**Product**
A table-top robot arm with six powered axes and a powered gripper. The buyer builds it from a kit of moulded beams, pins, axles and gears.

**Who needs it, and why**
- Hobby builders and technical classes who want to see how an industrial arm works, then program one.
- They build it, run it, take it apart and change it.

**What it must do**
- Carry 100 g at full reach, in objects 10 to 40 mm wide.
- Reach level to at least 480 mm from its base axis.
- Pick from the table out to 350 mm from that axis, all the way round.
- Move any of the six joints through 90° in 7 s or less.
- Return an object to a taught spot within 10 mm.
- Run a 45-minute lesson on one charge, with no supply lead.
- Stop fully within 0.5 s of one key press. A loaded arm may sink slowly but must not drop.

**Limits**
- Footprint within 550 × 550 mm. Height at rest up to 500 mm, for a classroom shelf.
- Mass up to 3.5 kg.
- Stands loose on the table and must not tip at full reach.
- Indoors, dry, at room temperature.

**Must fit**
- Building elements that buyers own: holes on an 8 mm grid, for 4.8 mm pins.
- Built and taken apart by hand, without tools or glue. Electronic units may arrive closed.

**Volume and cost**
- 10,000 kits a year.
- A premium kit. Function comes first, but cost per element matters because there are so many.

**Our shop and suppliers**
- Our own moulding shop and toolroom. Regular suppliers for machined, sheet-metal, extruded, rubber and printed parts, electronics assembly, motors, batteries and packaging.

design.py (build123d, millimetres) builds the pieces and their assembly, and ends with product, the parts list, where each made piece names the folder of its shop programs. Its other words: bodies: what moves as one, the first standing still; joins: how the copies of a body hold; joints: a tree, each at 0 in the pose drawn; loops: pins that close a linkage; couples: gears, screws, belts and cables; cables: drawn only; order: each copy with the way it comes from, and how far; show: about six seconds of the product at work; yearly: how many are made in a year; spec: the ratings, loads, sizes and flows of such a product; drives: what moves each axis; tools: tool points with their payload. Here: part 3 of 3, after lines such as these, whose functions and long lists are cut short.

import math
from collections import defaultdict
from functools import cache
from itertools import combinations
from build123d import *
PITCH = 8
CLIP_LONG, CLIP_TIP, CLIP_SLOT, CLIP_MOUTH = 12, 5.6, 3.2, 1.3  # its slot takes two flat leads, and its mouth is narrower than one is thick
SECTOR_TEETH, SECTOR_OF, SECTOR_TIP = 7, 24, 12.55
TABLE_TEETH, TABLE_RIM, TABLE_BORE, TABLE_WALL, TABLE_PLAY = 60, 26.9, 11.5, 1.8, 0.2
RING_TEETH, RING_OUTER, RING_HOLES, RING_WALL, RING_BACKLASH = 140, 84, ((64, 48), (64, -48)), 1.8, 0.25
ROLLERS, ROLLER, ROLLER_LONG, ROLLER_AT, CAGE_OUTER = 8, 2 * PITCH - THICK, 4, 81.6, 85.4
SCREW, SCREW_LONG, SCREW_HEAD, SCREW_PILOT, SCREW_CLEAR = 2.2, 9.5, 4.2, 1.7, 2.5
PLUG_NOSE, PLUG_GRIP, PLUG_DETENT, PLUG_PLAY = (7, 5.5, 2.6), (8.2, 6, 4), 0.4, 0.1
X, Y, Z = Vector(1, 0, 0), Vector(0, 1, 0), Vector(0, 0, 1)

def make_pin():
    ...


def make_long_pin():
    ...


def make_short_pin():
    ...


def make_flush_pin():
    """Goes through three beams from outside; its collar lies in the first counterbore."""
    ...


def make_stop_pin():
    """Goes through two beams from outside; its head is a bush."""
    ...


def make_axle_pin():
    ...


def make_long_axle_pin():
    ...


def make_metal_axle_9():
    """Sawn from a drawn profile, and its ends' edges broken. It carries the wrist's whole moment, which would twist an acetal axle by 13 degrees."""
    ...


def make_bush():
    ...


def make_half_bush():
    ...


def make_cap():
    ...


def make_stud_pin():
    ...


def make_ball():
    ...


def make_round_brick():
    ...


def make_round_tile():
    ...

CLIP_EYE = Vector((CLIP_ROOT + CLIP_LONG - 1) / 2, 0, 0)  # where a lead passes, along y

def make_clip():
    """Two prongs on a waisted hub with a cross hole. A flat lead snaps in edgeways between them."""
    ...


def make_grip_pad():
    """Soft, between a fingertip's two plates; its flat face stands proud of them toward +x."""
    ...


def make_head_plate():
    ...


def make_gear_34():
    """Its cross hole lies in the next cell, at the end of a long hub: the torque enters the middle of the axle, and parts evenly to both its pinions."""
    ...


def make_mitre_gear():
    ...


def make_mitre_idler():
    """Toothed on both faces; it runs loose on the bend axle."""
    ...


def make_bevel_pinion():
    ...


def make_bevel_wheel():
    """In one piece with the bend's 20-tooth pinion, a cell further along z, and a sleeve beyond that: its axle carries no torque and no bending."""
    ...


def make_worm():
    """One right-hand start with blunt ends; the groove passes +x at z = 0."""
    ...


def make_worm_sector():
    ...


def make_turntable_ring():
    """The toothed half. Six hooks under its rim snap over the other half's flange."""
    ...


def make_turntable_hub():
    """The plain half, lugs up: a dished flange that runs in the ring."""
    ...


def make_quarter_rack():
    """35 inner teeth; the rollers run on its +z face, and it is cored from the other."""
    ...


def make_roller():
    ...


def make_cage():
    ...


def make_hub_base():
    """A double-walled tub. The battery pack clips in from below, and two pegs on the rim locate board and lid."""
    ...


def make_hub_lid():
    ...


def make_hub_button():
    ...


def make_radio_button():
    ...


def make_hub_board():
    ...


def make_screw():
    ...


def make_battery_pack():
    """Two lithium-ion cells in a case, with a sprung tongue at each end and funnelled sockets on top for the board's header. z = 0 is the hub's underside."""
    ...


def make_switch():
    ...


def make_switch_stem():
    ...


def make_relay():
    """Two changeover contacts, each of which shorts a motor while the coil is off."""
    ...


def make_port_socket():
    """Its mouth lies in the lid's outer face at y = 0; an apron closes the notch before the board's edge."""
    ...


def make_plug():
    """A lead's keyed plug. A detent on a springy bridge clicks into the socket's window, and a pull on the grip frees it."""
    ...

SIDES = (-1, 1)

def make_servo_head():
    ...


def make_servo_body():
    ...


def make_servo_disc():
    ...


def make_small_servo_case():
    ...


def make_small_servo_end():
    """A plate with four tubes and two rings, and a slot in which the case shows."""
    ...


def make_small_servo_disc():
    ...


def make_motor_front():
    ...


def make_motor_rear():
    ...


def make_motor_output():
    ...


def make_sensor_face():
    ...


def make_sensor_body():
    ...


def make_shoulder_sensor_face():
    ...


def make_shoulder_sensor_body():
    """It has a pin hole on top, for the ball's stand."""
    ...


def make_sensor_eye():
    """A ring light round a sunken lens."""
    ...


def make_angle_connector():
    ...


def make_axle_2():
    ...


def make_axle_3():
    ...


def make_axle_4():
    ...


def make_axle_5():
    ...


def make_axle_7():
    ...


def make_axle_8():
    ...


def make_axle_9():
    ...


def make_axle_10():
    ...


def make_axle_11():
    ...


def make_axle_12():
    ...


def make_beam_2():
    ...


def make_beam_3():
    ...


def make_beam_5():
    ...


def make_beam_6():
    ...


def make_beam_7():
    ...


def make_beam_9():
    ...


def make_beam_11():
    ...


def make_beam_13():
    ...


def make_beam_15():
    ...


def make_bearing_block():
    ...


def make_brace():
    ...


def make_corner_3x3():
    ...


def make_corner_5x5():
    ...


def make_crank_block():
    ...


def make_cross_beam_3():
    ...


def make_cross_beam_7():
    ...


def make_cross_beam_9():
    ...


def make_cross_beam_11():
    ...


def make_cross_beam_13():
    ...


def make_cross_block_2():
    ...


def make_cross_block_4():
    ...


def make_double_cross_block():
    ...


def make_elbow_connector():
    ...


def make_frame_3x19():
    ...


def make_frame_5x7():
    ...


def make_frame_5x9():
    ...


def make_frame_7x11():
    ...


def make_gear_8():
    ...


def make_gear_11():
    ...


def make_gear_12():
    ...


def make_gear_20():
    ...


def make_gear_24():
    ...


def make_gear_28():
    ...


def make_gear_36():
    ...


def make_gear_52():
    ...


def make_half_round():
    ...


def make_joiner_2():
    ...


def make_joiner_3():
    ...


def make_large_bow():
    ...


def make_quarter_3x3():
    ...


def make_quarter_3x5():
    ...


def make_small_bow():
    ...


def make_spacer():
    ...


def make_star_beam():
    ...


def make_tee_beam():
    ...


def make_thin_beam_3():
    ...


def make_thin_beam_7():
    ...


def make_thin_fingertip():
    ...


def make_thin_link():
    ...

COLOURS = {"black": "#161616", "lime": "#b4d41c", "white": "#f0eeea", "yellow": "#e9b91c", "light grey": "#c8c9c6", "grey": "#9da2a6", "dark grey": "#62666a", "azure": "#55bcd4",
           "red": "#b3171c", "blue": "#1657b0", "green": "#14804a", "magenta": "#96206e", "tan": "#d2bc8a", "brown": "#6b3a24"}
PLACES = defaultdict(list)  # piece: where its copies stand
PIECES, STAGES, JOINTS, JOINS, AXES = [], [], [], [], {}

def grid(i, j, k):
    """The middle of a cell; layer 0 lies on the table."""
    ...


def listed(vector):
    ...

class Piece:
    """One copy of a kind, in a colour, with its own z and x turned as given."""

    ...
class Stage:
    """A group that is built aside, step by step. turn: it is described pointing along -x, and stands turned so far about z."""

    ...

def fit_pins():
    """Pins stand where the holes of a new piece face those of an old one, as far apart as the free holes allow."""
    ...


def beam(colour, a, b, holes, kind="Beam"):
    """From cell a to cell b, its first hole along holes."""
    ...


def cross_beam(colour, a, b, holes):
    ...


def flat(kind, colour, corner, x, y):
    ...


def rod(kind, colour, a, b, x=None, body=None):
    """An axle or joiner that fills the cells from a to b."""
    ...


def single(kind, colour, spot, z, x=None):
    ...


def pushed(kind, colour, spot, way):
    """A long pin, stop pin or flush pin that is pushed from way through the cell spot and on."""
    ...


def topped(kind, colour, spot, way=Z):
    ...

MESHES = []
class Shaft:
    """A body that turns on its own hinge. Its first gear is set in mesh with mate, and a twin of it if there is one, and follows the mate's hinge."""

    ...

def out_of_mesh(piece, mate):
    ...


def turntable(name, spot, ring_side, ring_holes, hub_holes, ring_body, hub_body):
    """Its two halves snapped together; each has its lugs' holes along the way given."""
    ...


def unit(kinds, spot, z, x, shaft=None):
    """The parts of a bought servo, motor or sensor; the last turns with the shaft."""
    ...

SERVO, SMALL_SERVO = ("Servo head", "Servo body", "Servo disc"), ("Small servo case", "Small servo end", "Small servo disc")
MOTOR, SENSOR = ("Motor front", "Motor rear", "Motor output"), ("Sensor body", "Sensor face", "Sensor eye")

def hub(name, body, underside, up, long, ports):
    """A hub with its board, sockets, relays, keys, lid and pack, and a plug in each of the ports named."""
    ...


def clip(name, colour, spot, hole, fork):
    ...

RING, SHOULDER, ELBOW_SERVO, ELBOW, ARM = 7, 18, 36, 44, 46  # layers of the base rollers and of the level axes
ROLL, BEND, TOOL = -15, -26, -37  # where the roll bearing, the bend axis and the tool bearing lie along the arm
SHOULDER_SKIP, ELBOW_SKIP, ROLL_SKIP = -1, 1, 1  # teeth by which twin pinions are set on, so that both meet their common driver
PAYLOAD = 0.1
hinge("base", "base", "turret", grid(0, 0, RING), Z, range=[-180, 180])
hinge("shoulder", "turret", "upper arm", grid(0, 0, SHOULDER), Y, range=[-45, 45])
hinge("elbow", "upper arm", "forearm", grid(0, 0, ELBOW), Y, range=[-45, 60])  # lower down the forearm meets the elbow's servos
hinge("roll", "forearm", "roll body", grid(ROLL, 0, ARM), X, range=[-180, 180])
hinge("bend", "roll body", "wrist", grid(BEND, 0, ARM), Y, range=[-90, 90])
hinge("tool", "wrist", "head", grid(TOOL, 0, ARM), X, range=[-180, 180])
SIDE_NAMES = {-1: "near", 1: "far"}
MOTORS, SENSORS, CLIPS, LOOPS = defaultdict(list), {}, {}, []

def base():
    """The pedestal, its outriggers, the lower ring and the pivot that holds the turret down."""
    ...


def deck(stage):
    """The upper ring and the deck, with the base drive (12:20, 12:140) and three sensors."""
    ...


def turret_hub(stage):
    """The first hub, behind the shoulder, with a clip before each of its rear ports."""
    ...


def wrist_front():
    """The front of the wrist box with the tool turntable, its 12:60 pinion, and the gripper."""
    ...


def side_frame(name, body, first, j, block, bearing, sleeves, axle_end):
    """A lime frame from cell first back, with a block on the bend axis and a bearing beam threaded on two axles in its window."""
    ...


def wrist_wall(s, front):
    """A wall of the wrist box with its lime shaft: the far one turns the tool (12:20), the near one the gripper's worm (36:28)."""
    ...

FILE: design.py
def wrist(front):
    """The roll body's nose, which carries the bend axle (20:52 behind a 12:36 bevel), and the wrist box on it."""
    walls = {s: wrist_wall(s, front) for s in SIDES}
    plates, idlers, shafts = {}, {}, {}
    for s, job in ((-1, "grip"), (1, "tool")):
        j = 2 * s
        idlers[s] = Shaft(job + " idler", "wrist", Y, "Mitre idler", "black", (BEND, 3 * s, ARM), walls[s].mitre)
        shafts[s] = shaft = Shaft(job + " motor", "roll body", X, "Mitre gear", "black", (BEND + 1, j, ARM), idlers[s].gear, face=-1)
        plates[s] = side_frame(f"nose side {SIDE_NAMES[s]}", "roll body", BEND - 4, j, "Bearing block", BEND + 2, ((-29, -27), (-25, -25), (-23, -21)), BEND + 6)
        plates[s].put(Y, shaft.gear, shaft.rod("Joiner", "lime", (BEND + 3, j, ARM), (BEND + 5, j, ARM)))
        plates[s].put(X, shaft.rod("Axle", "black", (BEND + 1, j, ARM), (BEND + 8, j, ARM)))
    wheel = Piece("Gear 52", "dark grey", grid(BEND, 0, ARM), Y, X, "wrist")
    stage = Stage("wrist", "roll body").put(Y, plates[1])
    stage.put(-Y, rod("Metal axle", "grey", (BEND, -4, ARM), (BEND, 4, ARM), body="wrist"), Piece("Bush", "grey", grid(BEND, 1, ARM), Y, body="wrist"), wheel, Piece("Bush", "grey", grid(BEND, -1, ARM), Y, body="wrist"))
    for j, colour in ((1, "black"), (0, "lime"), (-1, "black")):
        stage.put(-Y, *[beam(colour, (BEND - 4, j, ARM + up), (BEND - 4, j, ARM + 3 * up), Y) for up in SIDES])
    stage.put(-Y, plates[-1]).put(Z, flat("Frame 5x7", "black", (BEND - 1, -2, ARM + 4), X, Y))
    top = Shaft("bend pinion", "roll body", Y, "Bevel wheel", "black", (BEND + 2, -1, ARM + 4), wheel, "bend")
    stage.bevel = Shaft("bend shaft", "roll body", X, "Bevel pinion", "black", (BEND + 4, 0, ARM + 4), top.gear, face=-1)
    stage.put(out_of_mesh(top.gear, wheel), top.gear, then=Z, first=2.5).put(Y, stage.bevel.gear, then=Z, first=PITCH / 2)
    stage.put(Y, top.rod("Axle", "tan", (BEND + 2, -2, ARM + 4), (BEND + 2, 2, ARM + 4)))
    for s in SIDES:
        stage.put(s * Y, idlers[s].gear, walls[s])
    stage.put(-X, front)
    stage.body, stage.shafts = "wrist", shafts
    for up in SIDES:
        stage.put(up * Z, *[beam("black", (TOOL + 1, 4 * s, ARM + 4 * up), (BEND + 2, 4 * s, ARM + 4 * up), Z) for s in SIDES], pins=3)
    return stage


def roll_body(hand):
    """Ahead of the roll turntable: two small servos, the third hub, and the gears (12:20 twice) that bring the bend drive up from the centre."""
    i = ROLL - 1
    table = turntable("roll", (ROLL, 0, ARM), -X, Z, Y, "roll body", "forearm")
    stage = Stage("roll body", "roll body").put(X, table)
    for s, job in ((-1, "grip"), (1, "tool")):
        servo = unit(SMALL_SERVO, (i - 1, 2 * s, ARM), -X, -s * Y, hand.shafts[s])
        MOTORS[job].append(servo)
        cheek = Stage(job + " servo", "roll body").put(Z, servo)
        for up in SIDES:
            cheek.put(up * Z, flat("Quarter 3x3", "lime", (i, 2 * s, ARM + 2 * up), -X, s * Y))
        if s < 0:
            cheek.put(-X, *[topped("Stud pin", "grey", (i - 2, 5 * s, ARM + up), -X) for up in SIDES])
        stage.put(s * Y, cheek)
    lid = Stage("roll body top", "roll body").put(-Z, flat("Half round", "black", (i, -4, ARM + 3), Y, -X), cross_beam("black", (i - 2, -1, ARM + 2), (i - 2, 1, ARM + 2), Z))
    stage.put(Z, lid).put(-Z, flat("Half round", "black", (i, -4, ARM - 3), Y, -X))
    upper = hand.bevel.key("Gear 20", "black", (i - 4, 0, ARM + 4))
    lay = Shaft("bend layshaft", "roll body", X, "Gear 12", "black", (i - 4, 0, ARM + 2), upper)
    lower = lay.key("Gear 20", "tan", (i - 5, 0, ARM + 2))
    stage.centre = Shaft("bend motor", "roll body", X, "Gear 12", "black", (i - 5, 0, ARM), lower)
    stage.put(-X, stage.centre.key("Bush", "grey", (i - 2, 0, ARM)), beam("black", (i - 3, 0, ARM - 4), (i - 3, 0, ARM + 4), X))
    stage.put(Z, lay.key("Bush", "grey", (i - 1, 0, ARM + 2)), hand.bevel.rod("Joiner", "white", (i - 1, 0, ARM + 4), (i, 0, ARM + 4)), hand.bevel.key("Bush", "black", (i - 2, 0, ARM + 4)))
    stage.put(-X, hand.bevel.rod("Axle", "tan", (BEND + 4, 0, ARM + 4), (i, 0, ARM + 4)), upper)
    stage.put(-X, lay.spindle("grey", (i - 5, 0, ARM + 2), (i - 1, 0, ARM + 2), lay.gear, lower))
    stage.put(-X, stage.centre.spindle("grey", (i - 5, 0, ARM), (ROLL + 2, 0, ARM), stage.centre.gear, stage.centre.key("Bush", "grey", (i - 4, 0, ARM))), hand)
    for s in SIDES:
        stage.put(Z, beam("black", (i - 2, 2 * s, ARM + 4), (i, 2 * s, ARM + 4), Z), beam("black", (i - 5, 2 * s, ARM + 5), (i - 1, 2 * s, ARM + 5), Z))
        stage.put(-Z, beam("black", (i - 8, 2 * s, ARM - 4), (i, 2 * s, ARM - 4), Z))
    strap = lambda colour, k: Piece("Thin beam 3", colour, grid(i, -1, k), Z, Y)
    mark = Stage("roll mark", "roll body").put(-Z, strap("black", ARM - 4.25), *[rod("Axle", "black", (i, s, ARM - 4.5), (i, s, ARM - 6.5)) for s in SIDES], pins=0)
    mark.put(-Z, beam("black", (i, -2, ARM - 5), (i, 2, ARM - 5), Z), clip("roll mark", "green", (i, -1, ARM - 6), Z, -X), single("Bush", "black", (i, 1, ARM - 6), Z), strap("red", ARM - 6.75), pins=0)
    stage.put(-Z, mark)
    stage.put(Y, *[beam("black", (i - 4, j, ARM - 3), (i - 4, j, ARM + 3), Y) for j in (3, 4)], beam("black", (i - 4, 5, ARM - 7), (i - 4, 5, ARM + 3), Y))
    stage.hub = hub("wrist", "roll body", grid(i - 2, 5.5, ARM - 2), Y, Z, (0, 2))
    stage.hub.put(-X, cross_beam("yellow", (i - 6, 8, ARM - 6), (i - 6, 8, ARM + 2), X))
    holder = Stage("wrist clip", "roll body").put(Y, flat("Corner 3x3", "yellow", (i - 6, 7, ARM + 2), -X, -Z), clip("wrist hub", "green", (i - 7, 8, ARM + 2), Y, Z))
    stage.hub.put(-Y, holder)
    stage.put(Y, stage.hub).put(Z, flat("Quarter 3x5", "yellow", (i - 2, 4, ARM + 4), Y, X))
    stage.ring = table.ring
    return stage


def forearm_core(rolling):
    """Two inline motors between two frames: the upper one rolls the arm (12:20, 12:60), the lower one bends the wrist through the turntable's centre."""
    i, k = ROLL + 3, ARM + 4
    pinions = {s: Shaft(f"roll pinion {SIDE_NAMES[s]}", "forearm", X, "Gear 12", "black", (ROLL, 2 * s, k), rolling.ring, "roll", skip=ROLL_SKIP * s) for s in SIDES}
    wheels = {s: pinions[s].key("Gear 20", "black", (i - 1, 2 * s, k), face=s) for s in SIDES}
    motor = Shaft("roll motor", "forearm", X, "Gear 12", "black", (i - 1, 0, k), wheels[-1], twin=wheels[1])
    MOTORS["roll"].append(unit(MOTOR, (i, 0, k), -X, Z, motor))
    MOTORS["bend"].append(unit(MOTOR, (i - 1, 0, ARM), -X, Z, rolling.centre))
    core = Stage("forearm core", "forearm").put(-Y, flat("Frame 5x7", "black", (i, 2, ARM - 1), Z, X), MOTORS["bend"][0], MOTORS["roll"][0], flat("Frame 5x7", "black", (i, -2, ARM - 1), Z, X))
    core.put(-X, motor.spindle("black", (i - 1, 0, k), (i, 0, k), motor.gear))
    mark = Stage("pinion yoke", "forearm").put(Y, rod("Axle", "black", (i - 2, -2, k + 1), (i - 2, 2, k + 1)), single("Bush", "white", (i - 2, 0, k + 1), Y))
    for s in SIDES:
        mark.put(s * Y, single("Bush", "black", (i - 2, s, k + 1), Y), Piece("Cross block 2", "black", grid(i - 2, 2 * s, k + 1), Y, -Z))
        core.put(s * Y, pinions[s].key("Bush", "black", (i + 1, 2 * s, k))).put(-X, pinions[s].spindle("black", (ROLL, 2 * s, k), (i + 4, 2 * s, k), wheels[s]))
    core.put(-X, mark, *[pinions[s].gear for s in SIDES])
    stage = Stage("forearm", "forearm").put(X, rolling, core)
    for s in SIDES:
        ends = lambda up: ((i - 2, 3 * s, ARM + up), (i + 4, 3 * s, ARM + up))
        sill = Stage(f"forearm sill {SIDE_NAMES[s]}", "forearm").put(Z, cross_beam("black", *ends(-1), Y), beam("lime", *ends(0), Z))
        stage.put(s * Y, sill, beam("black", *ends(1), Y), pins=3)
        trim = Stage(f"forearm trim {SIDE_NAMES[s]}", "forearm").put(-X, cross_beam("lime", (i, 3 * s, k - 2), (i, 3 * s, k), X), rod("Joiner", "lime", (i - 2, 3 * s, k - 2), (i - 1, 3 * s, k - 2)))
        stage.put(s * Y, trim)
    return stage


def forearm_wall(s):
    """A long frame with lime beams in its windows."""
    j = 4 * s
    stage = Stage(f"forearm wall {SIDE_NAMES[s]}", "forearm").put(Y, flat("Frame 3x19", "black", (-14, j, ELBOW - 1), X, Z))
    stage.put(Y, *[beam("lime", (i, j, ELBOW), (i + 4, j, ELBOW), Z) for i in (-13, -7)], rod("Joiner", "lime", (-1, j, ELBOW), (1, j, ELBOW)), rod("Joiner", "lime", (2, j, ELBOW), (3, j, ELBOW)))
    stage.put(X, rod("Axle", "black", (-1, j, ELBOW), (5, j, ELBOW)))
    return stage.put(Z, *[pushed("Stop pin", "lime", (i, j, ELBOW + 1), Z) for i in (-13, -11)], *[pushed("Long pin", "blue", (i, j, ELBOW + 1), Z) for i in (-7, -3)])


def forearm_stripes(stage, s, up):
    """Above or below a wall: the pins through the turntable's lugs, and the lime and black beams over them."""
    j = 4 * s
    row = lambda colour, a, b, n: beam(colour, (a, j, ELBOW + n * up), (b, j, ELBOW + n * up), Z)
    aside = {"then": s * Y} if up < 0 else {}
    stage.put(up * Z, *[pushed("Long pin", "blue", (i, j, ELBOW + 2 * up), up * Z) for i in SIDES], **aside)
    if up > 0:
        stage.put(Z, single("Spacer", "lime", (-9, j, ELBOW + 2), Z))
    stage.put(up * Z, row("lime", -8 if up > 0 else -4, -2, 2), row("lime", 2, 4, 2), row("black", -9 if up > 0 else -4, -3, 3), row("lime", -2, 2, 3), **aside)
    stage.put(up * Z, single("Angle connector", "black", (3, j, ELBOW + 3 * up), Z, X), row("black", -4, 4, 4), **aside)


def undersides(stage):
    """What goes in from below once the arm stands: the forearm's lower stripes with the beams that close its end, and the gripper's second pair of pins."""
    stage.body = "forearm"
    for s in SIDES:
        forearm_stripes(stage, s, -1)
        stage.put(X, beam("black", (5, 4 * s, ELBOW - 3), (5, 4 * s, ELBOW + 3), X))
    stage.body = "head"
    stage.put(-Z, *[pushed("Stop pin", "black", (TOOL - 1, s, ARM - 2), -Z) for s in SIDES], then=-Y, first=5 * PITCH)


def upper_arm_panel(i):
    """The front or back of the upper arm: a long frame between two posts; the front has the lime stripe and the home flag."""
    stage = Stage(f"upper arm {'front' if i < 0 else 'back'}", "upper arm").put(X, flat("Frame 3x19", "black", (i, -1, 19), Z, Y))
    if i < 0:
        stage.put(-X, *[beam("lime", (i, 0, k), (i, 0, k + 4), Y) for k in (20, 26, 32)])
        for s, layers in ((-1, (20, 26, 34)), (1, (24, 28, 32))):
            stage.put(s * Y, *[pushed("Long pin", "blue", (i, s, k), s * Y) for k in layers])
        # The flag that the shoulder sensor sees: its end leaves the line of sight as the arm leans back
        stage.put(-Z, single("Axle pin", "blue", (i, 0, SHOULDER + 0.5), Z), rod("Joiner", "black", (i, 0, SHOULDER - 2), (i, 0, SHOULDER)), pins=0)
        stage.put(-Z, rod("Axle", "black", (i, 0, SHOULDER - 3), (i, 0, SHOULDER - 2)), rod("Joiner", "lime", (i, 0, SHOULDER - 4), (i, 0, SHOULDER - 3)), pins=0)
    for s in SIDES:
        stage.put(s * Y, cross_beam("black", (i, 2 * s, 20), (i, 2 * s, 30), Y), cross_beam("black", (i, 2 * s, 31), (i, 2 * s, 41), X))
    return stage


def upper_arm():
    """A column of four frames, with the elbow's gears (12:20, 11:34, 12:60) in its head. The torque parts at the layshaft, to a front and a rear train."""
    tables = {s: turntable(f"elbow {SIDE_NAMES[s]}", (0, 3 * s, ELBOW), s * Y, Z, X, "forearm", "upper arm") for s in SIDES}
    k = ELBOW - 4
    pinions = {i: Shaft(f"elbow pinion {'front' if i < 0 else 'rear'}", "upper arm", Y, "Gear 12", "black", (2 * i, -3, k), tables[-1].ring, "elbow", skip=ELBOW_SKIP * i) for i in SIDES}
    wheels = {i: pinions[i].key("Gear 34", "black", (2 * i, -i, k), face=i) for i in SIDES}
    lay = Shaft("elbow layshaft", "upper arm", Y, "Gear 11", "dark grey", (0, 1, k - 2), wheels[-1], twin=wheels[1])
    wheel = lay.key("Gear 20", "black", (0, 0, k - 2))
    motor = Shaft("elbow motor", "upper arm", Y, "Gear 12", "black", (0, 0, ELBOW_SERVO), wheel, skip=1)
    walls = {}
    for s in SIDES:
        walls[s] = Stage(f"elbow gear wall {SIDE_NAMES[s]}", "upper arm").put(X, *[cross_beam("black", (i, 2 * s, 35), (i, 2 * s, 45 if i else 41), X) for i in (-1, 0, 1)])
        walls[s].put(-s * Y, clip(f"elbow {SIDE_NAMES[s]}", "blue" if s < 0 else "magenta", (1, s, ELBOW), Y, Z))
    head = Stage("elbow gears", "upper arm").put(-Y, walls[1], motor.spindle("grey", (0, -4, ELBOW_SERVO), (0, 4, ELBOW_SERVO), motor.gear))
    head.put(-Y, lay.spindle("brown", (0, -2, k - 2), (0, 2, k - 2), wheel, lay.gear, lay.key("Gear 11", "dark grey", (0, -1, k - 2))), walls[-1])
    stage = Stage("arm", "upper arm").put(X, upper_arm_panel(-2), *[flat("Frame 3x19", "black", (-1, 2 * s, 16), Z, X) for s in SIDES], head, upper_arm_panel(2), pins=3)
    for i in SIDES:
        stage.put(out_of_mesh(wheels[i], lay.gear), wheels[i]).put(-Y, pinions[i].spindle("black", (2 * i, -3, k), (2 * i, 3, k), pinions[i].gear)).put(Y, pinions[i].key("Gear 12", "black", (2 * i, 3, k)))
    for s in SIDES:
        stage.put(s * Y, tables[s], pins=0)
        for i in SIDES:
            stage.put(i * X, *[pushed("Stop pin", "black", (2 * i, 2 * s, ELBOW + up), i * X) for up in SIDES])
    stage.motor = motor
    return stage

def arm(forearm):
    """The forearm closed over the elbow, then the elbow's servos and the second hub."""
    stage = upper_arm()
    stage.body = "forearm"
    stage.put(Y, forearm_wall(1)).put(-Y, forearm, forearm_wall(-1), pins=3)
    for s in SIDES:
        forearm_stripes(stage, s, 1)
    SENSORS["roll"] = unit(SENSOR, (-13, 0, ELBOW - 4), -X, -Y)
    stage.put(-Z, beam("black", (-10, -2, ELBOW), (-10, 2, ELBOW), Z), *[beam("black", (-14, s, ELBOW - 1), (-10, s, ELBOW - 1), Z) for s in SIDES])
    stage.put(-Z, beam("black", (-13, -1, ELBOW - 2), (-13, 1, ELBOW - 2), Z), SENSORS["roll"])
    stage.body = "upper arm"
    for s in SIDES:
        MOTORS["elbow"].append(unit(SERVO, (0, 4 * s, ELBOW_SERVO), s * Y, Z, stage.motor))
        stage.put(s * Y, MOTORS["elbow"][-1]).put(X, cross_beam("white", (3, 5 * s, 29), (3, 5 * s, 37), X))
    stage.put(-X, *[Piece("Thin beam 7", "black", grid(-2.75, -3, k), X, Y) for k in (29, 31, 35, 37)], to=("Frame", "Servo"))
    stage.hub = hub("arm", "upper arm", grid(2.5, 0, 32), X, Z, (0, 2, 3, 4, 5))
    stage.hub.put(-Y, cross_beam("yellow", (5, -4, 28), (5, -4, 36), Y))
    holders = (single("Cross block 2", "yellow", (5, -5, 29), X, Z), single("Double cross block", "yellow", (5, -5, 31), X, Z))
    stage.hub.put(-Y, *holders)
    for n, (k, colour) in enumerate(((29, "green"), (31, "blue"), (33, "magenta")), 3):
        stage.hub.put(X, rod("Axle", "black", (5, -5, k), (6, -5, k)), clip(f"arm {n}", colour, (6, -5, k), X, Z), pins=0)
    stage.put(X, stage.hub)
    for s in SIDES:
        stage.put(s * Y, *[beam("black", (2, 3 * s, k), (3, 3 * s, k), Y) for k in (26, 38)])
    return stage


def cheek(stage, s):
    """One side of the turret: a turntable driven by four pinions, from a servo on the shoulder axis (8:24, 8:28, 12:60)."""
    side, out = SIDE_NAMES[s], s * Y
    table = turntable(f"shoulder {side}", (0, 3 * s, SHOULDER), -out, X, X, "upper arm", "turret")
    stage.body = "upper arm"
    stage.put(out, table, pins=0)
    for i in SIDES:
        stage.put(i * X, *[pushed("Stop pin", "lime", (2 * i, 2 * s, SHOULDER + up), i * X) for up in SIDES])
    stage.body = "turret"
    pinions = {}
    for up, level in ((-1, "lower"), (1, "upper")):
        for i, end in ((-1, "front"), (1, "rear")):
            pinions[up, i] = Shaft(f"shoulder {side} {level} {end} pinion", "turret", Y, "Gear 12", "blue", (2 * i, 3 * s, SHOULDER + 4 * up), table.ring, "shoulder", skip=SHOULDER_SKIP * i * up)
            stage.put(out, pinions[up, i].gear)
    for i in SIDES:
        post = Stage(f"cheek post {side} {'front' if i < 0 else 'rear'}", "turret").put(X, cross_beam("black", (3 * i, 4 * s, 11), (3 * i, 4 * s, 23), X))
        post.put(-i * X, *[single("Double cross block", "black", (2 * i, 4 * s, SHOULDER + 3 * up), X, up * Z) for up in SIDES])
        if i < 0:
            post.put(-X, cross_beam("black", (-4, 4 * s, 15), (-4, 4 * s, 21), X))
        stage.put(i * X, post)
    stage.put(-out, cross_beam("black", (-3, 3 * s, 12), (7, 3 * s, 12), Y), then=-Z)
    spurs = {}
    for up in SIDES:
        name, k = f"shoulder {side} {'upper' if up > 0 else 'lower'}", SHOULDER + 4 * up
        stage.put(out, Piece("Cross block 4", "black", grid(0, 4 * s, k + up), X, -up * Z), *[single("Bush", "lime", (i, 4 * s, k + up), X) for i in SIDES], pins=0)
        stage.put(X, rod("Axle", "black", (-3, 4 * s, k + up), (3, 4 * s, k + up)))
        wheels = {}
        for i in SIDES:
            wheels[i] = pinions[up, i].key("Gear 28", "grey", (2 * i, 5 * s, k), face=i * up)
            stage.put(out, pinions[up, i].spindle("tan", (2 * i, 3 * s, k), (2 * i, 6 * s, k), wheels[i]))
        lay = Shaft(name + " layshaft", "turret", Y, "Gear 8", "dark grey", (0, 5 * s, k - up), wheels[-1], twin=wheels[1])
        stage.put(out, lay.spindle("brown", (0, 4 * s, k - up), (0, 8 * s, k - up), lay.gear))
        wheel = lay.key("Gear 24", "dark grey", (0, 7 * s, k - up))
        spurs[up] = lay, wheel, Shaft(name + " idler", "turret", Y, "Gear 8", "dark grey", (0, 7 * s, SHOULDER + up), wheel)
        stage.put(out, spurs[up][2].key("Bush", "grey", (0, 4 * s, SHOULDER + up)))
    stage.put(out, flat("Star beam", "black", (-3, 5 * s, SHOULDER - 1), X, Z))
    for up, (lay, wheel, idler) in spurs.items():
        stage.put(out, pushed("Long pin", "blue", (0, 5 * s, SHOULDER + 2 * up), out))
        stage.put(out, flat("Tee beam", "lime" if up > 0 else "black", (-2, 6 * s, SHOULDER + 4 * up), X, -up * Z), wheel, idler.spindle("grey", (0, 4 * s, SHOULDER + up), (0, 7 * s, SHOULDER + up), idler.gear))
    stage.put(out, spurs[1][0].key("Bush", "lime", (0, 8 * s, SHOULDER + 3)))
    stage.put(Z, beam("lime", (-1, 6 * s, 23), (1, 6 * s, 23), Z), beam("black", (0, 6 * s, 24), (0, 5 * s, 24), Z), topped("Ball", "lime", (0, 5 * s, 24)), then=out, first=2 * PITCH)
    motor = Shaft(f"shoulder {side} motor", "turret", Y, "Gear 8", "dark grey", (0, 7 * s, SHOULDER), spurs[1][2].gear, twin=spurs[-1][2].gear)
    stage.put(out, motor.spindle("black", (0, 5 * s, SHOULDER), (0, 11 * s, SHOULDER), motor.gear))
    for i in (-2, 2):
        stage.put(out, rod("Axle", "black", (i, 5 * s, SHOULDER), (i, 9 * s, SHOULDER)), rod("Joiner", "black", (i, 6 * s, SHOULDER), (i, 8 * s, SHOULDER)))
    MOTORS["shoulder"].append(unit(SERVO, (0, 10 * s, SHOULDER), -out, Z, motor))
    rail = Stage(f"servo rail {side}", "turret").put(X, rod("Axle", "black", (-1, 10 * s, 20), (1, 10 * s, 20)), single("Bush", "lime", (0, 10 * s, 20), X))
    for i in SIDES:
        rail.put(i * X, flat("Elbow connector", "black", (2 * i, 10 * s, 20), -i * X, -out))
        rail.put(-out, rod("Axle", "black", (2 * i, 6 * s, 20), (2 * i, 9 * s, 20)), rod("Joiner", "black", (2 * i, 7 * s, 20), (2 * i, 8 * s, 20)), single("Bush", "lime", (2 * i, 6 * s, 20), Y))
    stage.put(out, Stage(f"shoulder {side} servo", "turret").put(Z, MOTORS["shoulder"][-1], rail))


robot = base()
deck(robot)
front = wrist_front()
rolling = roll_body(wrist(front))
tower = arm(forearm_core(rolling))
for side in SIDES:
    cheek(tower, side)
robot.put(Z, tower, pins=3)
turret_hub(robot)
for side in SIDES:
    robot.put(side * Y, beam("lime", (-10, 5 * side, 12), (-4, 5 * side, 20), Y), beam("dark grey", (-7, 5 * side, 12), (-4, 5 * side, 16), Y))
undersides(robot)
fit_pins()


if __name__ == "__main__":
    assembly = Compound(children=[
        *[place * make_angle_connector() for place in PLACES["Angle connector black"]],  # Angle connector black
        *[place * make_axle_2() for place in PLACES["Axle 2 black"]],  # Axle 2 black
        *[place * make_axle_3() for place in PLACES["Axle 3 black"]],  # Axle 3 black
        *[place * make_axle_3() for place in PLACES["Axle 3 grey"]],  # Axle 3 grey
        *[place * make_axle_4() for place in PLACES["Axle 4 black"]],  # Axle 4 black
        *[place * make_axle_4() for place in PLACES["Axle 4 grey"]],  # Axle 4 grey
        *[place * make_axle_4() for place in PLACES["Axle 4 tan"]],  # Axle 4 tan
        *[place * make_axle_5() for place in PLACES["Axle 5 black"]],  # Axle 5 black
        *[place * make_axle_5() for place in PLACES["Axle 5 brown"]],  # Axle 5 brown
        *[place * make_axle_5() for place in PLACES["Axle 5 grey"]],  # Axle 5 grey
        *[place * make_axle_5() for place in PLACES["Axle 5 tan"]],  # Axle 5 tan
        *[place * make_axle_7() for place in PLACES["Axle 7 black"]],  # Axle 7 black
        *[place * make_axle_7() for place in PLACES["Axle 7 tan"]],  # Axle 7 tan
        *[place * make_axle_8() for place in PLACES["Axle 8 black"]],  # Axle 8 black
        *[place * make_axle_8() for place in PLACES["Axle 8 grey"]],  # Axle 8 grey
        *[place * make_axle_9() for place in PLACES["Axle 9 blue"]],  # Axle 9 blue
        *[place * make_axle_9() for place in PLACES["Axle 9 grey"]],  # Axle 9 grey
        *[place * make_axle_10() for place in PLACES["Axle 10 tan"]],  # Axle 10 tan
        *[place * make_axle_11() for place in PLACES["Axle 11 black"]],  # Axle 11 black
        *[place * make_axle_11() for place in PLACES["Axle 11 grey"]],  # Axle 11 grey
        *[place * make_axle_12() for place in PLACES["Axle 12 black"]],  # Axle 12 black
        *[place * make_axle_pin() for place in PLACES["Axle pin blue"]],  # Axle pin blue
        *[place * make_ball() for place in PLACES["Ball lime"]],  # Ball lime
        *[place * make_battery_pack() for place in PLACES["Battery pack"]],  # Battery pack
        *[place * make_beam_2() for place in PLACES["Beam 2 black"]],  # Beam 2 black
        *[place * make_beam_2() for place in PLACES["Beam 2 lime"]],  # Beam 2 lime
        *[place * make_beam_2() for place in PLACES["Beam 2 white"]],  # Beam 2 white
        *[place * make_beam_3() for place in PLACES["Beam 3 black"]],  # Beam 3 black
        *[place * make_beam_3() for place in PLACES["Beam 3 lime"]],  # Beam 3 lime
        *[place * make_beam_5() for place in PLACES["Beam 5 black"]],  # Beam 5 black
        *[place * make_beam_5() for place in PLACES["Beam 5 lime"]],  # Beam 5 lime
        *[place * make_beam_6() for place in PLACES["Beam 6 dark grey"]],  # Beam 6 dark grey
        *[place * make_beam_6() for place in PLACES["Beam 6 lime"]],  # Beam 6 lime
        *[place * make_beam_7() for place in PLACES["Beam 7 black"]],  # Beam 7 black
        *[place * make_beam_7() for place in PLACES["Beam 7 lime"]],  # Beam 7 lime
        *[place * make_beam_9() for place in PLACES["Beam 9 black"]],  # Beam 9 black
        *[place * make_beam_9() for place in PLACES["Beam 9 lime"]],  # Beam 9 lime
        *[place * make_beam_11() for place in PLACES["Beam 11 black"]],  # Beam 11 black
        *[place * make_beam_11() for place in PLACES["Beam 11 lime"]],  # Beam 11 lime
        *[place * make_beam_13() for place in PLACES["Beam 13 black"]],  # Beam 13 black
        *[place * make_beam_15() for place in PLACES["Beam 15 black"]],  # Beam 15 black
        *[place * make_bearing_block() for place in PLACES["Bearing block black"]],  # Bearing block black
        *[place * make_bevel_pinion() for place in PLACES["Bevel pinion black"]],  # Bevel pinion black
        *[place * make_bevel_wheel() for place in PLACES["Bevel wheel black"]],  # Bevel wheel black
        *[place * make_brace() for place in PLACES["Brace black"]],  # Brace black
        *[place * make_brace() for place in PLACES["Brace lime"]],  # Brace lime
        *[place * make_brace() for place in PLACES["Brace white"]],  # Brace white
        *[place * make_bush() for place in PLACES["Bush black"]],  # Bush black
        *[place * make_bush() for place in PLACES["Bush grey"]],  # Bush grey
        *[place * make_bush() for place in PLACES["Bush lime"]],  # Bush lime
        *[place * make_bush() for place in PLACES["Bush white"]],  # Bush white
        *[place * make_cage() for place in PLACES["Cage black"]],  # Cage black
        *[place * make_cap() for place in PLACES["Cap white"]],  # Cap white
        *[place * make_clip() for place in PLACES["Clip blue"]],  # Clip blue
        *[place * make_clip() for place in PLACES["Clip green"]],  # Clip green
        *[place * make_clip() for place in PLACES["Clip magenta"]],  # Clip magenta
        *[place * make_clip() for place in PLACES["Clip red"]],  # Clip red
        *[place * make_clip() for place in PLACES["Clip white"]],  # Clip white
        *[place * make_clip() for place in PLACES["Clip yellow"]],  # Clip yellow
        *[place * make_corner_3x3() for place in PLACES["Corner 3x3 black"]],  # Corner 3x3 black
        *[place * make_corner_3x3() for place in PLACES["Corner 3x3 lime"]],  # Corner 3x3 lime
        *[place * make_corner_3x3() for place in PLACES["Corner 3x3 yellow"]],  # Corner 3x3 yellow
        *[place * make_corner_5x5() for place in PLACES["Corner 5x5 black"]],  # Corner 5x5 black
        *[place * make_crank_block() for place in PLACES["Crank block black"]],  # Crank block black
        *[place * make_cross_beam_3() for place in PLACES["Cross beam 3 black"]],  # Cross beam 3 black
        *[place * make_cross_beam_3() for place in PLACES["Cross beam 3 lime"]],  # Cross beam 3 lime
        *[place * make_cross_beam_7() for place in PLACES["Cross beam 7 black"]],  # Cross beam 7 black
        *[place * make_cross_beam_7() for place in PLACES["Cross beam 7 white"]],  # Cross beam 7 white
        *[place * make_cross_beam_9() for place in PLACES["Cross beam 9 lime"]],  # Cross beam 9 lime
        *[place * make_cross_beam_9() for place in PLACES["Cross beam 9 white"]],  # Cross beam 9 white
        *[place * make_cross_beam_9() for place in PLACES["Cross beam 9 yellow"]],  # Cross beam 9 yellow
        *[place * make_cross_beam_11() for place in PLACES["Cross beam 11 black"]],  # Cross beam 11 black
        *[place * make_cross_beam_11() for place in PLACES["Cross beam 11 lime"]],  # Cross beam 11 lime
        *[place * make_cross_beam_13() for place in PLACES["Cross beam 13 black"]],  # Cross beam 13 black
        *[place * make_cross_block_2() for place in PLACES["Cross block 2 black"]],  # Cross block 2 black
        *[place * make_cross_block_2() for place in PLACES["Cross block 2 yellow"]],  # Cross block 2 yellow
        *[place * make_cross_block_4() for place in PLACES["Cross block 4 black"]],  # Cross block 4 black
        *[place * make_double_cross_block() for place in PLACES["Double cross block black"]],  # Double cross block black
        *[place * make_double_cross_block() for place in PLACES["Double cross block yellow"]],  # Double cross block yellow
        *[place * make_elbow_connector() for place in PLACES["Elbow connector black"]],  # Elbow connector black
        *[place * make_flush_pin() for place in PLACES["Flush pin black"]],  # Flush pin black
        *[place * make_frame_3x19() for place in PLACES["Frame 3x19 black"]],  # Frame 3x19 black
        *[place * make_frame_5x7() for place in PLACES["Frame 5x7 black"]],  # Frame 5x7 black
        *[place * make_frame_5x9() for place in PLACES["Frame 5x9 black"]],  # Frame 5x9 black
        *[place * make_frame_7x11() for place in PLACES["Frame 7x11 lime"]],  # Frame 7x11 lime
        *[place * make_gear_8() for place in PLACES["Gear 8 dark grey"]],  # Gear 8 dark grey
        *[place * make_gear_11() for place in PLACES["Gear 11 dark grey"]],  # Gear 11 dark grey
        *[place * make_gear_12() for place in PLACES["Gear 12 black"]],  # Gear 12 black
        *[place * make_gear_12() for place in PLACES["Gear 12 blue"]],  # Gear 12 blue
        *[place * make_gear_20() for place in PLACES["Gear 20 black"]],  # Gear 20 black
        *[place * make_gear_20() for place in PLACES["Gear 20 tan"]],  # Gear 20 tan
        *[place * make_gear_24() for place in PLACES["Gear 24 dark grey"]],  # Gear 24 dark grey
        *[place * make_gear_28() for place in PLACES["Gear 28 black"]],  # Gear 28 black
        *[place * make_gear_28() for place in PLACES["Gear 28 grey"]],  # Gear 28 grey
        *[place * make_gear_34() for place in PLACES["Gear 34 black"]],  # Gear 34 black
        *[place * make_gear_36() for place in PLACES["Gear 36 black"]],  # Gear 36 black
        *[place * make_gear_52() for place in PLACES["Gear 52 dark grey"]],  # Gear 52 dark grey
        *[place * make_grip_pad() for place in PLACES["Grip pad black"]],  # Grip pad black
        *[place * make_half_bush() for place in PLACES["Half bush black"]],  # Half bush black
        *[place * make_half_bush() for place in PLACES["Half bush grey"]],  # Half bush grey
        *[place * make_half_round() for place in PLACES["Half round black"]],  # Half round black
        *[place * make_head_plate() for place in PLACES["Head plate black"]],  # Head plate black
        *[place * make_hub_base() for place in PLACES["Hub base yellow"]],  # Hub base yellow
        *[place * make_hub_board() for place in PLACES["Hub board"]],  # Hub board
        *[place * make_hub_button() for place in PLACES["Hub button white"]],  # Hub button white
        *[place * make_hub_lid() for place in PLACES["Hub lid white"]],  # Hub lid white
        *[place * make_joiner_2() for place in PLACES["Joiner 2 black"]],  # Joiner 2 black
        *[place * make_joiner_2() for place in PLACES["Joiner 2 lime"]],  # Joiner 2 lime
        *[place * make_joiner_2() for place in PLACES["Joiner 2 white"]],  # Joiner 2 white
        *[place * make_joiner_3() for place in PLACES["Joiner 3 black"]],  # Joiner 3 black
        *[place * make_joiner_3() for place in PLACES["Joiner 3 lime"]],  # Joiner 3 lime
        *[place * make_large_bow() for place in PLACES["Large bow lime"]],  # Large bow lime
        *[place * make_long_axle_pin() for place in PLACES["Long axle pin dark grey"]],  # Long axle pin dark grey
        *[place * make_long_pin() for place in PLACES["Long pin black"]],  # Long pin black
        *[place * make_long_pin() for place in PLACES["Long pin blue"]],  # Long pin blue
        *[place * make_metal_axle_9() for place in PLACES["Metal axle 9 grey"]],  # Metal axle 9 grey
        *[place * make_mitre_gear() for place in PLACES["Mitre gear black"]],  # Mitre gear black
        *[place * make_mitre_idler() for place in PLACES["Mitre idler black"]],  # Mitre idler black
        *[place * make_motor_front() for place in PLACES["Motor front"]],  # Motor front
        *[place * make_motor_output() for place in PLACES["Motor output"]],  # Motor output
        *[place * make_motor_rear() for place in PLACES["Motor rear"]],  # Motor rear
        *[place * make_pin() for place in PLACES["Pin black"]],  # Pin black
        *[place * make_pin() for place in PLACES["Pin lime"]],  # Pin lime
        *[place * make_plug() for place in PLACES["Plug"]],  # Plug
        *[place * make_port_socket() for place in PLACES["Port socket"]],  # Port socket
        *[place * make_quarter_3x3() for place in PLACES["Quarter 3x3 lime"]],  # Quarter 3x3 lime
        *[place * make_quarter_3x5() for place in PLACES["Quarter 3x5 black"]],  # Quarter 3x5 black
        *[place * make_quarter_3x5() for place in PLACES["Quarter 3x5 lime"]],  # Quarter 3x5 lime
        *[place * make_quarter_3x5() for place in PLACES["Quarter 3x5 yellow"]],  # Quarter 3x5 yellow
        *[place * make_quarter_rack() for place in PLACES["Quarter rack black"]],  # Quarter rack black
        *[place * make_radio_button() for place in PLACES["Radio button white"]],  # Radio button white
        *[place * make_relay() for place in PLACES["Relay"]],  # Relay
        *[place * make_roller() for place in PLACES["Roller grey"]],  # Roller grey
        *[place * make_round_brick() for place in PLACES["Round brick black"]],  # Round brick black
        *[place * make_round_tile() for place in PLACES["Round tile red"]],  # Round tile red
        *[place * make_screw() for place in PLACES["Screw"]],  # Screw
        *[place * make_sensor_body() for place in PLACES["Sensor body"]],  # Sensor body
        *[place * make_sensor_eye() for place in PLACES["Sensor eye"]],  # Sensor eye
        *[place * make_sensor_face() for place in PLACES["Sensor face"]],  # Sensor face
        *[place * make_servo_body() for place in PLACES["Servo body"]],  # Servo body
        *[place * make_servo_disc() for place in PLACES["Servo disc"]],  # Servo disc
        *[place * make_servo_head() for place in PLACES["Servo head"]],  # Servo head
        *[place * make_short_pin() for place in PLACES["Short pin grey"]],  # Short pin grey
        *[place * make_shoulder_sensor_body() for place in PLACES["Shoulder sensor body"]],  # Shoulder sensor body
        *[place * make_shoulder_sensor_face() for place in PLACES["Shoulder sensor face"]],  # Shoulder sensor face
        *[place * make_small_bow() for place in PLACES["Small bow black"]],  # Small bow black
        *[place * make_small_servo_case() for place in PLACES["Small servo case"]],  # Small servo case
        *[place * make_small_servo_disc() for place in PLACES["Small servo disc"]],  # Small servo disc
        *[place * make_small_servo_end() for place in PLACES["Small servo end"]],  # Small servo end
        *[place * make_spacer() for place in PLACES["Spacer black"]],  # Spacer black
        *[place * make_spacer() for place in PLACES["Spacer lime"]],  # Spacer lime
        *[place * make_star_beam() for place in PLACES["Star beam black"]],  # Star beam black
        *[place * make_stop_pin() for place in PLACES["Stop pin black"]],  # Stop pin black
        *[place * make_stop_pin() for place in PLACES["Stop pin lime"]],  # Stop pin lime
        *[place * make_stud_pin() for place in PLACES["Stud pin grey"]],  # Stud pin grey
        *[place * make_switch() for place in PLACES["Switch"]],  # Switch
        *[place * make_switch_stem() for place in PLACES["Switch stem"]],  # Switch stem
        *[place * make_tee_beam() for place in PLACES["Tee beam black"]],  # Tee beam black
        *[place * make_tee_beam() for place in PLACES["Tee beam lime"]],  # Tee beam lime
        *[place * make_thin_beam_3() for place in PLACES["Thin beam 3 black"]],  # Thin beam 3 black
        *[place * make_thin_beam_3() for place in PLACES["Thin beam 3 lime"]],  # Thin beam 3 lime
        *[place * make_thin_beam_3() for place in PLACES["Thin beam 3 red"]],  # Thin beam 3 red
        *[place * make_thin_beam_7() for place in PLACES["Thin beam 7 black"]],  # Thin beam 7 black
        *[place * make_thin_fingertip() for place in PLACES["Thin fingertip black"]],  # Thin fingertip black
        *[place * make_thin_link() for place in PLACES["Thin link black"]],  # Thin link black
        *[place * make_turntable_hub() for place in PLACES["Turntable hub grey"]],  # Turntable hub grey
        *[place * make_turntable_ring() for place in PLACES["Turntable ring black"]],  # Turntable ring black
        *[place * make_worm() for place in PLACES["Worm grey"]],  # Worm grey
        *[place * make_worm_sector() for place in PLACES["Worm sector dark grey"]],  # Worm sector dark grey
    ])

# ---------------------------------------------------------------- the product
ACETAL = ("Pin", "Long", "Short pin", "Stop pin", "Flush pin", "Stud pin", "Axle", "Roller", "Turntable ring", "Worm sector")
NYLON = ("Gear", "Mitre", "Bevel", "Worm")  # the racks are ABS like the beams and the cage that they must fit: PA6 would swell by 0.5 at their radius
OTHERS = {"Hub board": ("FR4", "green paint"), "Grip pad": ("TPE", "black rubber"), "Metal axle 9": ("aluminium 6061-T6", "aluminium")}  # material, finish


def material_of(kind):
    return OTHERS[kind][0] if kind in OTHERS else "acetal (POM)" if kind.startswith(ACETAL) else "PA6" if kind.startswith(NYLON) else "ABS"


def made(kind, colour):
    return {"folder": kind.lower().replace(" ", "_"), "material": material_of(kind), "finish": OTHERS[kind][1] if kind in OTHERS else COLOURS[colour] + " plastic"}


def bought(name, colour, grams, material="ABS"):
    """The material is that of its case."""
    return {"bought": name, "finish": COLOURS[colour] + " plastic", "material": material, "grams": grams}


LARGE, SMALL, INLINE, EYE = "large angular servo motor 7.2 V, 0.25 N m stall", "small angular servo motor 7.2 V, 0.05 N m stall", "inline servo motor 7.2 V, 0.25 N m stall", "colour sensor 3.3 V"
TACTILE = "tactile switch 16 V 50 mA, 1.6 N, with return dome"
BOUGHT = {
    "Servo head": bought(LARGE, "white", 28), "Servo body": bought(LARGE, "dark grey", 44), "Servo disc": bought(LARGE, "dark grey", 4),
    "Small servo case": bought(SMALL, "white", 22), "Small servo end": bought(SMALL, "azure", 3), "Small servo disc": bought(SMALL, "azure", 3),
    "Motor front": bought(INLINE, "light grey", 18), "Motor rear": bought(INLINE, "grey", 36), "Motor output": bought(INLINE, "red", 0.3),
    "Sensor body": bought(EYE, "black", 10), "Sensor face": bought(EYE, "white", 3), "Sensor eye": bought(EYE, "dark grey", 1),
    "Shoulder sensor body": bought(EYE, "white", 10), "Shoulder sensor face": bought(EYE, "black", 3),
    "Battery pack": bought("clip-in lithium-ion battery pack 7.3 V 2.1 Ah 5 A with 5 V charger, protection board and thermistor", "yellow", 110),
    "Switch": bought(TACTILE, "grey", 0.05, "PA6"), "Switch stem": bought(TACTILE, "black", 0.01, "PA6"),
    "Relay": bought("signal relay, 3 V 140 mW coil, two changeover contacts 2 A, surface mount", "white", 0.75, "PA6"),
    "Plug": bought("keyed six-pole servo plug 1.5 A", "white", 0.4, "PA6"), "Port socket": bought("keyed six-pole servo socket 1.5 A, surface mount", "white", 0.4, "PA6"),
    "Screw": {"bought": f"TAPPING {SCREW}x{SCREW_LONG}"},
}
pieces, bodies = {}, {"base": []}
for piece in PIECES:
    pieces[piece.name.rpartition("-")[0]] = BOUGHT.get(piece.kind) or made(piece.kind, piece.colour)
    bodies.setdefault(piece.body, []).append(piece.name)

# Each train is listed from its joint back to its motor, though the motor drives. A couple names one pair of gears:
# twin pinions, the far elbow turntable and the other three quarter racks are in mesh too. The wrist is a differential, and its ratios hold
# while the joints behind stand still: the tool's motor also turns with the bend, and the grip's shaft with the tool
couples = [{"follows": shaft, "drive": drive, "ratio": ratio, "between": [gear.name, mate.name]} for shaft, drive, ratio, gear, mate in MESHES]
worm, (near, far) = front.hand.worm.name, [each.sector.name for each in front.hand.fingers]
couples += [{"follows": "worm", "drive": "grip", "ratio": SECTOR_OF, "between": [worm, near]}, {"follows": "far finger", "drive": "worm", "ratio": -1 / SECTOR_OF, "between": [far, worm]}]
couples += [{"follows": "cage", "drive": "base", "ratio": 0.5, "between": [robot.rollers[0].name, robot.upper_racks[0].name], "friction": True, "planet": True}]
couples += [{"follows": roller.body, "drive": "cage", "ratio": -2 * ROLLER_AT / ROLLER, "between": [roller.name, robot.racks[n // 2].name], "friction": True, "planet": True} for n, roller in enumerate(robot.rollers)]

# At 7.2 V: running and peak torque in N m, and running speed in degrees a second. The bridges' 1 A keeps a large motor under its stall torque.
STRONG, WEAK = (0.08, 0.17, 810), (0.018, 0.05, 510)
# Ratio and efficiency of each train, its motor, and the joint that its motor also turns with.
# To hold the grip, its motor turns once for each turn of the bend and 28/36 of a turn for each of the tool.
TRAINS = {
    "base": (20 / 12 * RING_TEETH / 12, 0.7, STRONG, None),
    "shoulder": (24 / 8 * 28 / 8 * TABLE_TEETH / 12, 0.6, STRONG, None),
    "elbow": (20 / 12 * 34 / 11 * TABLE_TEETH / 12, 0.68, STRONG, None),
    "roll": (20 / 12 * TABLE_TEETH / 12, 0.75, STRONG, None),
    "bend": (20 / 12 * 20 / 12 * 36 / 12 * 52 / 20, 0.55, STRONG, "roll"),
    "tool": (20 / 12 * TABLE_TEETH / 12, 0.65, WEAK, "bend"),
    "grip": (28 / 36 * SECTOR_OF, 0.25, WEAK, "tool"),  # and with the bend; 2 N on each pad, and the worm locks
}
# Shoulder and elbow have two servos each: the torque is that of both, and only the near one is named
drives = [{"joint": joint, "by": [MOTORS[joint][0][0].name, MOTORS[joint][0][-1].name], "rated": round(len(MOTORS[joint]) * running * ratio * efficiency, 2),
           "peak": round(len(MOTORS[joint]) * peak * ratio * efficiency, 2), "speed": round(speed / ratio), **({"with": other} if other else {})}
          for joint, (ratio, efficiency, (running, peak, speed), other) in TRAINS.items()]

# Each hub has its own rails, both behind its power switch: 7.3 V, 4 A from its pack through a resettable fuse for the motors (1.7 A with four running, 4 A with four stalled),
# and 3.3 V, 2 A from its converter for logic, encoders, sensors and relays.
# Each port has a bridge of a DRV8833 (limited to 1 A; a large motor would stall at 1.4 A, a small one at 0.5 A) and a UART of its own, over one flat six-wire lead.
# Turret hub: A and C shoulder servos, B base servo, D, E and F back, down and front sensor.
# Arm hub: A and D elbow servos, C roll motor, E bend motor, F roll sensor. Wrist hub: A grip servo, C tool servo.
# The centre key switches a hub on, stops it, and after a long press switches it off. A stop latches, shorts every motor, so that the arm only creeps,
# and ends the hub's radio beat, on which the other two hubs' watchdogs latch their stops within 0.3 s. Only the small key starts it again. No axis has a friction brake.
# Between each bridge and its port lies a relay's changeover contact. With its coil off it parts the motor from the bridge and shorts it.
# The controller must hold the coils on, so that a flat pack, a reset or a stop lets them go.
# Each lead is ordered to the length of its way, which leads through the clips and past the gears; those over the elbow get 20 more. They are flat, and drawn round
LEAD, LEAD_BEND = 1.5, 5  # thickness of a lead, and the radius that it is laid in
PLUG_TAIL, SENSOR_TAIL = Vector(0, PLUG_GRIP[1], PLUG_GRIP[2] / 2), Vector(0, 11.9, -PITCH)
SERVO_TAIL, SERVO_RECESS, MOTOR_TAIL, SMALL_TAIL = Vector(-59.9, 0, 0), Vector(-57, 0, 10.4), Vector(0, 0, -59.9), Vector(-17.5, 0, 11.9)


def eye(name, level=0):
    """In a clip's slot: in its middle, or as the upper or lower of two leads."""
    return CLIPS[name].point(CLIP_EYE + Z * level * CLIP_SLOT / 4)


def held(name, way, level=0):
    """Two corners, between which a lead runs straight through a clip."""
    return [eye(name, level) + way * PITCH * s for s in SIDES]


def lead(plug, case, tail, corners, beyond=()):
    """From a plug round the corners to a unit's tail. The corners beyond the elbow's axis go with the forearm."""
    spots = [plug.point(PLUG_TAIL), *map(Vector, [*corners, *beyond]), case.point(tail)]
    legs = [b - a for a, b in zip(spots, spots[1:])]
    through = [(plug.body, spots[0], legs[0])]
    for n, (before, after) in enumerate(zip(legs, legs[1:]), 1):
        body, cut = plug.body if n <= len(corners) else case.body, LEAD_BEND * math.tan(math.radians(before.get_angle(after) / 2))
        through += [(body, spots[n] - before.normalized() * cut, before), (body, spots[n] + after.normalized() * cut, after)]
    through.append((case.body, spots[-1], legs[-1]))
    return {"d": LEAD, "cores": 6, "finish": "black rubber", "through": [[body, listed(spot), listed(way.normalized())] for body, spot, way in through]}


def to_deck(port, s, level=0):
    """Out of a rear port through its clip, down behind the hub, and forward under it through the deck's clip."""
    return [eye(f"turret {port}") + X * 11, (123 - level, 36 * s, 92 + level), (104, 47 * s, 92 + level), *held(f"deck {SIDE_NAMES[s]}", -X, level)]


def to_shoulder(s):
    return [(38, 55 * s, 100), (22, 64 * s, 100), (12, 64 * s, 91), (0, 64 * s, 91)]


def to_sensors(s, level):
    """On the base servo's back, between the shoulder's flag and its pinions, and down through a clip."""
    return [(31 - level, 9 * s, 106 + level), (-14 - level, 9 * s, 106 + level), *held(f"sensors {SIDE_NAMES[s]}", -X, level), (-54, 16 * s, 106 + level)]


def to_elbow(s, level=0):
    """Above the hub, up behind the elbow's gears, and forward through a clip beside its axis."""
    spot = eye(f"elbow {SIDE_NAMES[s]}", level)
    return [(48 - level, 44 * s, 308 + level), (48 - level, spot.Y, 308 + level), (48 - level, spot.Y, spot.Z), spot - X * PITCH]


low, middle, high = robot.hub.plugs, tower.hub.plugs, rolling.hub.plugs
cables = [
    lead(low[0], MOTORS["shoulder"][0][1], SERVO_RECESS, to_deck(0, -1, -1) + to_shoulder(-1)),
    lead(low[1], MOTORS["base"][0][1], SERVO_TAIL, [*to_deck(1, -1, 1), (40, -44, 106), (38, -9, 105), (-14, -9, 105), (-21, 0, 102), (-21, 0, 92)]),
    lead(low[2], MOTORS["shoulder"][1][1], SERVO_RECESS, to_deck(2, 1) + to_shoulder(1)),
    lead(low[3], SENSORS["back"][0], SENSOR_TAIL, [(33, -15, 131), *to_sensors(-1, 1), (-72, -16, 107), (-72, -16, 93), (-72, 0, 93)]),
    lead(low[4], SENSORS["down"][0], SENSOR_TAIL, [(33, 0, 131), *to_sensors(1, -1), (-74, 16, 105), (-74, 17, 84), (-96, 17, 84)]),
    lead(low[5], SENSORS["front"][0], SENSOR_TAIL, [(33, 15, 131), *to_sensors(1, 1), (-80, 16, 107), (-80, 16, 93), (-80, 0, 93)]),
    lead(middle[0], MOTORS["elbow"][1][1], SERVO_TAIL, [(48, 42, 244), (48, 42, 224), (0, 32, 224)]),
    lead(middle[2], MOTORS["roll"][0][1], MOTOR_TAIL, [(48, 44, 276), *to_elbow(1)], [(-22, 3, 365), (-24, 0, 404)]),
    lead(middle[3], MOTORS["elbow"][0][1], SERVO_TAIL, [eye("arm 3") - Y * 10, (48, -50, 224), (0, -32, 224)]),
    lead(middle[4], MOTORS["bend"][0][1], MOTOR_TAIL, [eye("arm 4") - Y * 13, (47, -53, 296), *to_elbow(-1, 1)], [(-22, -7, 363), (-34, 0, 372)]),
    lead(middle[5], SENSORS["roll"][0], SENSOR_TAIL, [eye("arm 5") - Y * 10, (49, -50, 296), *to_elbow(-1, -1)], [(-22, -9, 362), (-60, -9, 356), (-72, 0, 341), (-96, 0, 341)]),
    lead(high[0], MOTORS["grip"][0][1], SMALL_TAIL, [(-184, 72, 340), (-184, 72, 307), (-135, 30, 307), *held("roll mark", -Y), (-153, -34, 332), (-153, -34, 372)]),
    lead(high[2], MOTORS["tool"][0][1], SMALL_TAIL, [(-196, 72, 372), (-196, 64, 395), eye("wrist hub") + X * 7, (-177, 62, 406), (-153, 34, 406), (-153, 34, 372)]),
]

OPEN, SHUT = 17, -4


def pose(seconds, *angles):
    return {"move": dict(zip(TRAINS, angles)), "seconds": seconds}


product = {
    "name": "Brick-built six-axis robot arm",
    "yearly": 10000,
    "pieces": pieces,
    "bodies": bodies,
    "joins": JOINS,
    "joints": JOINTS,
    "loops": LOOPS,
    "couples": couples,
    "drives": drives,
    "tools": [{"on": "Head plate black-1", "at": listed(grid(TOOL - 12, 0, ARM)), "payload_kg": PAYLOAD}],
    "cables": cables,
    "order": robot.order(),
    "show": [pose(1.6, 35, -25, -25, 0, -40, 45, OPEN), pose(0.6, 35, -25, -25, 0, -40, 45, SHUT), pose(1.6, -5, 15, 15, 70, 35, -30, SHUT),
             pose(1.6, -40, -20, -15, -30, -45, -90, SHUT), pose(0.5, -40, -20, -15, -30, -45, -90, OPEN), pose(1.4, 0, 0, 0, 0, 0, 0, 0)],
    "spec": {"grams": 3000, "size": [None, 456, 424], "volts": 7.3},
}
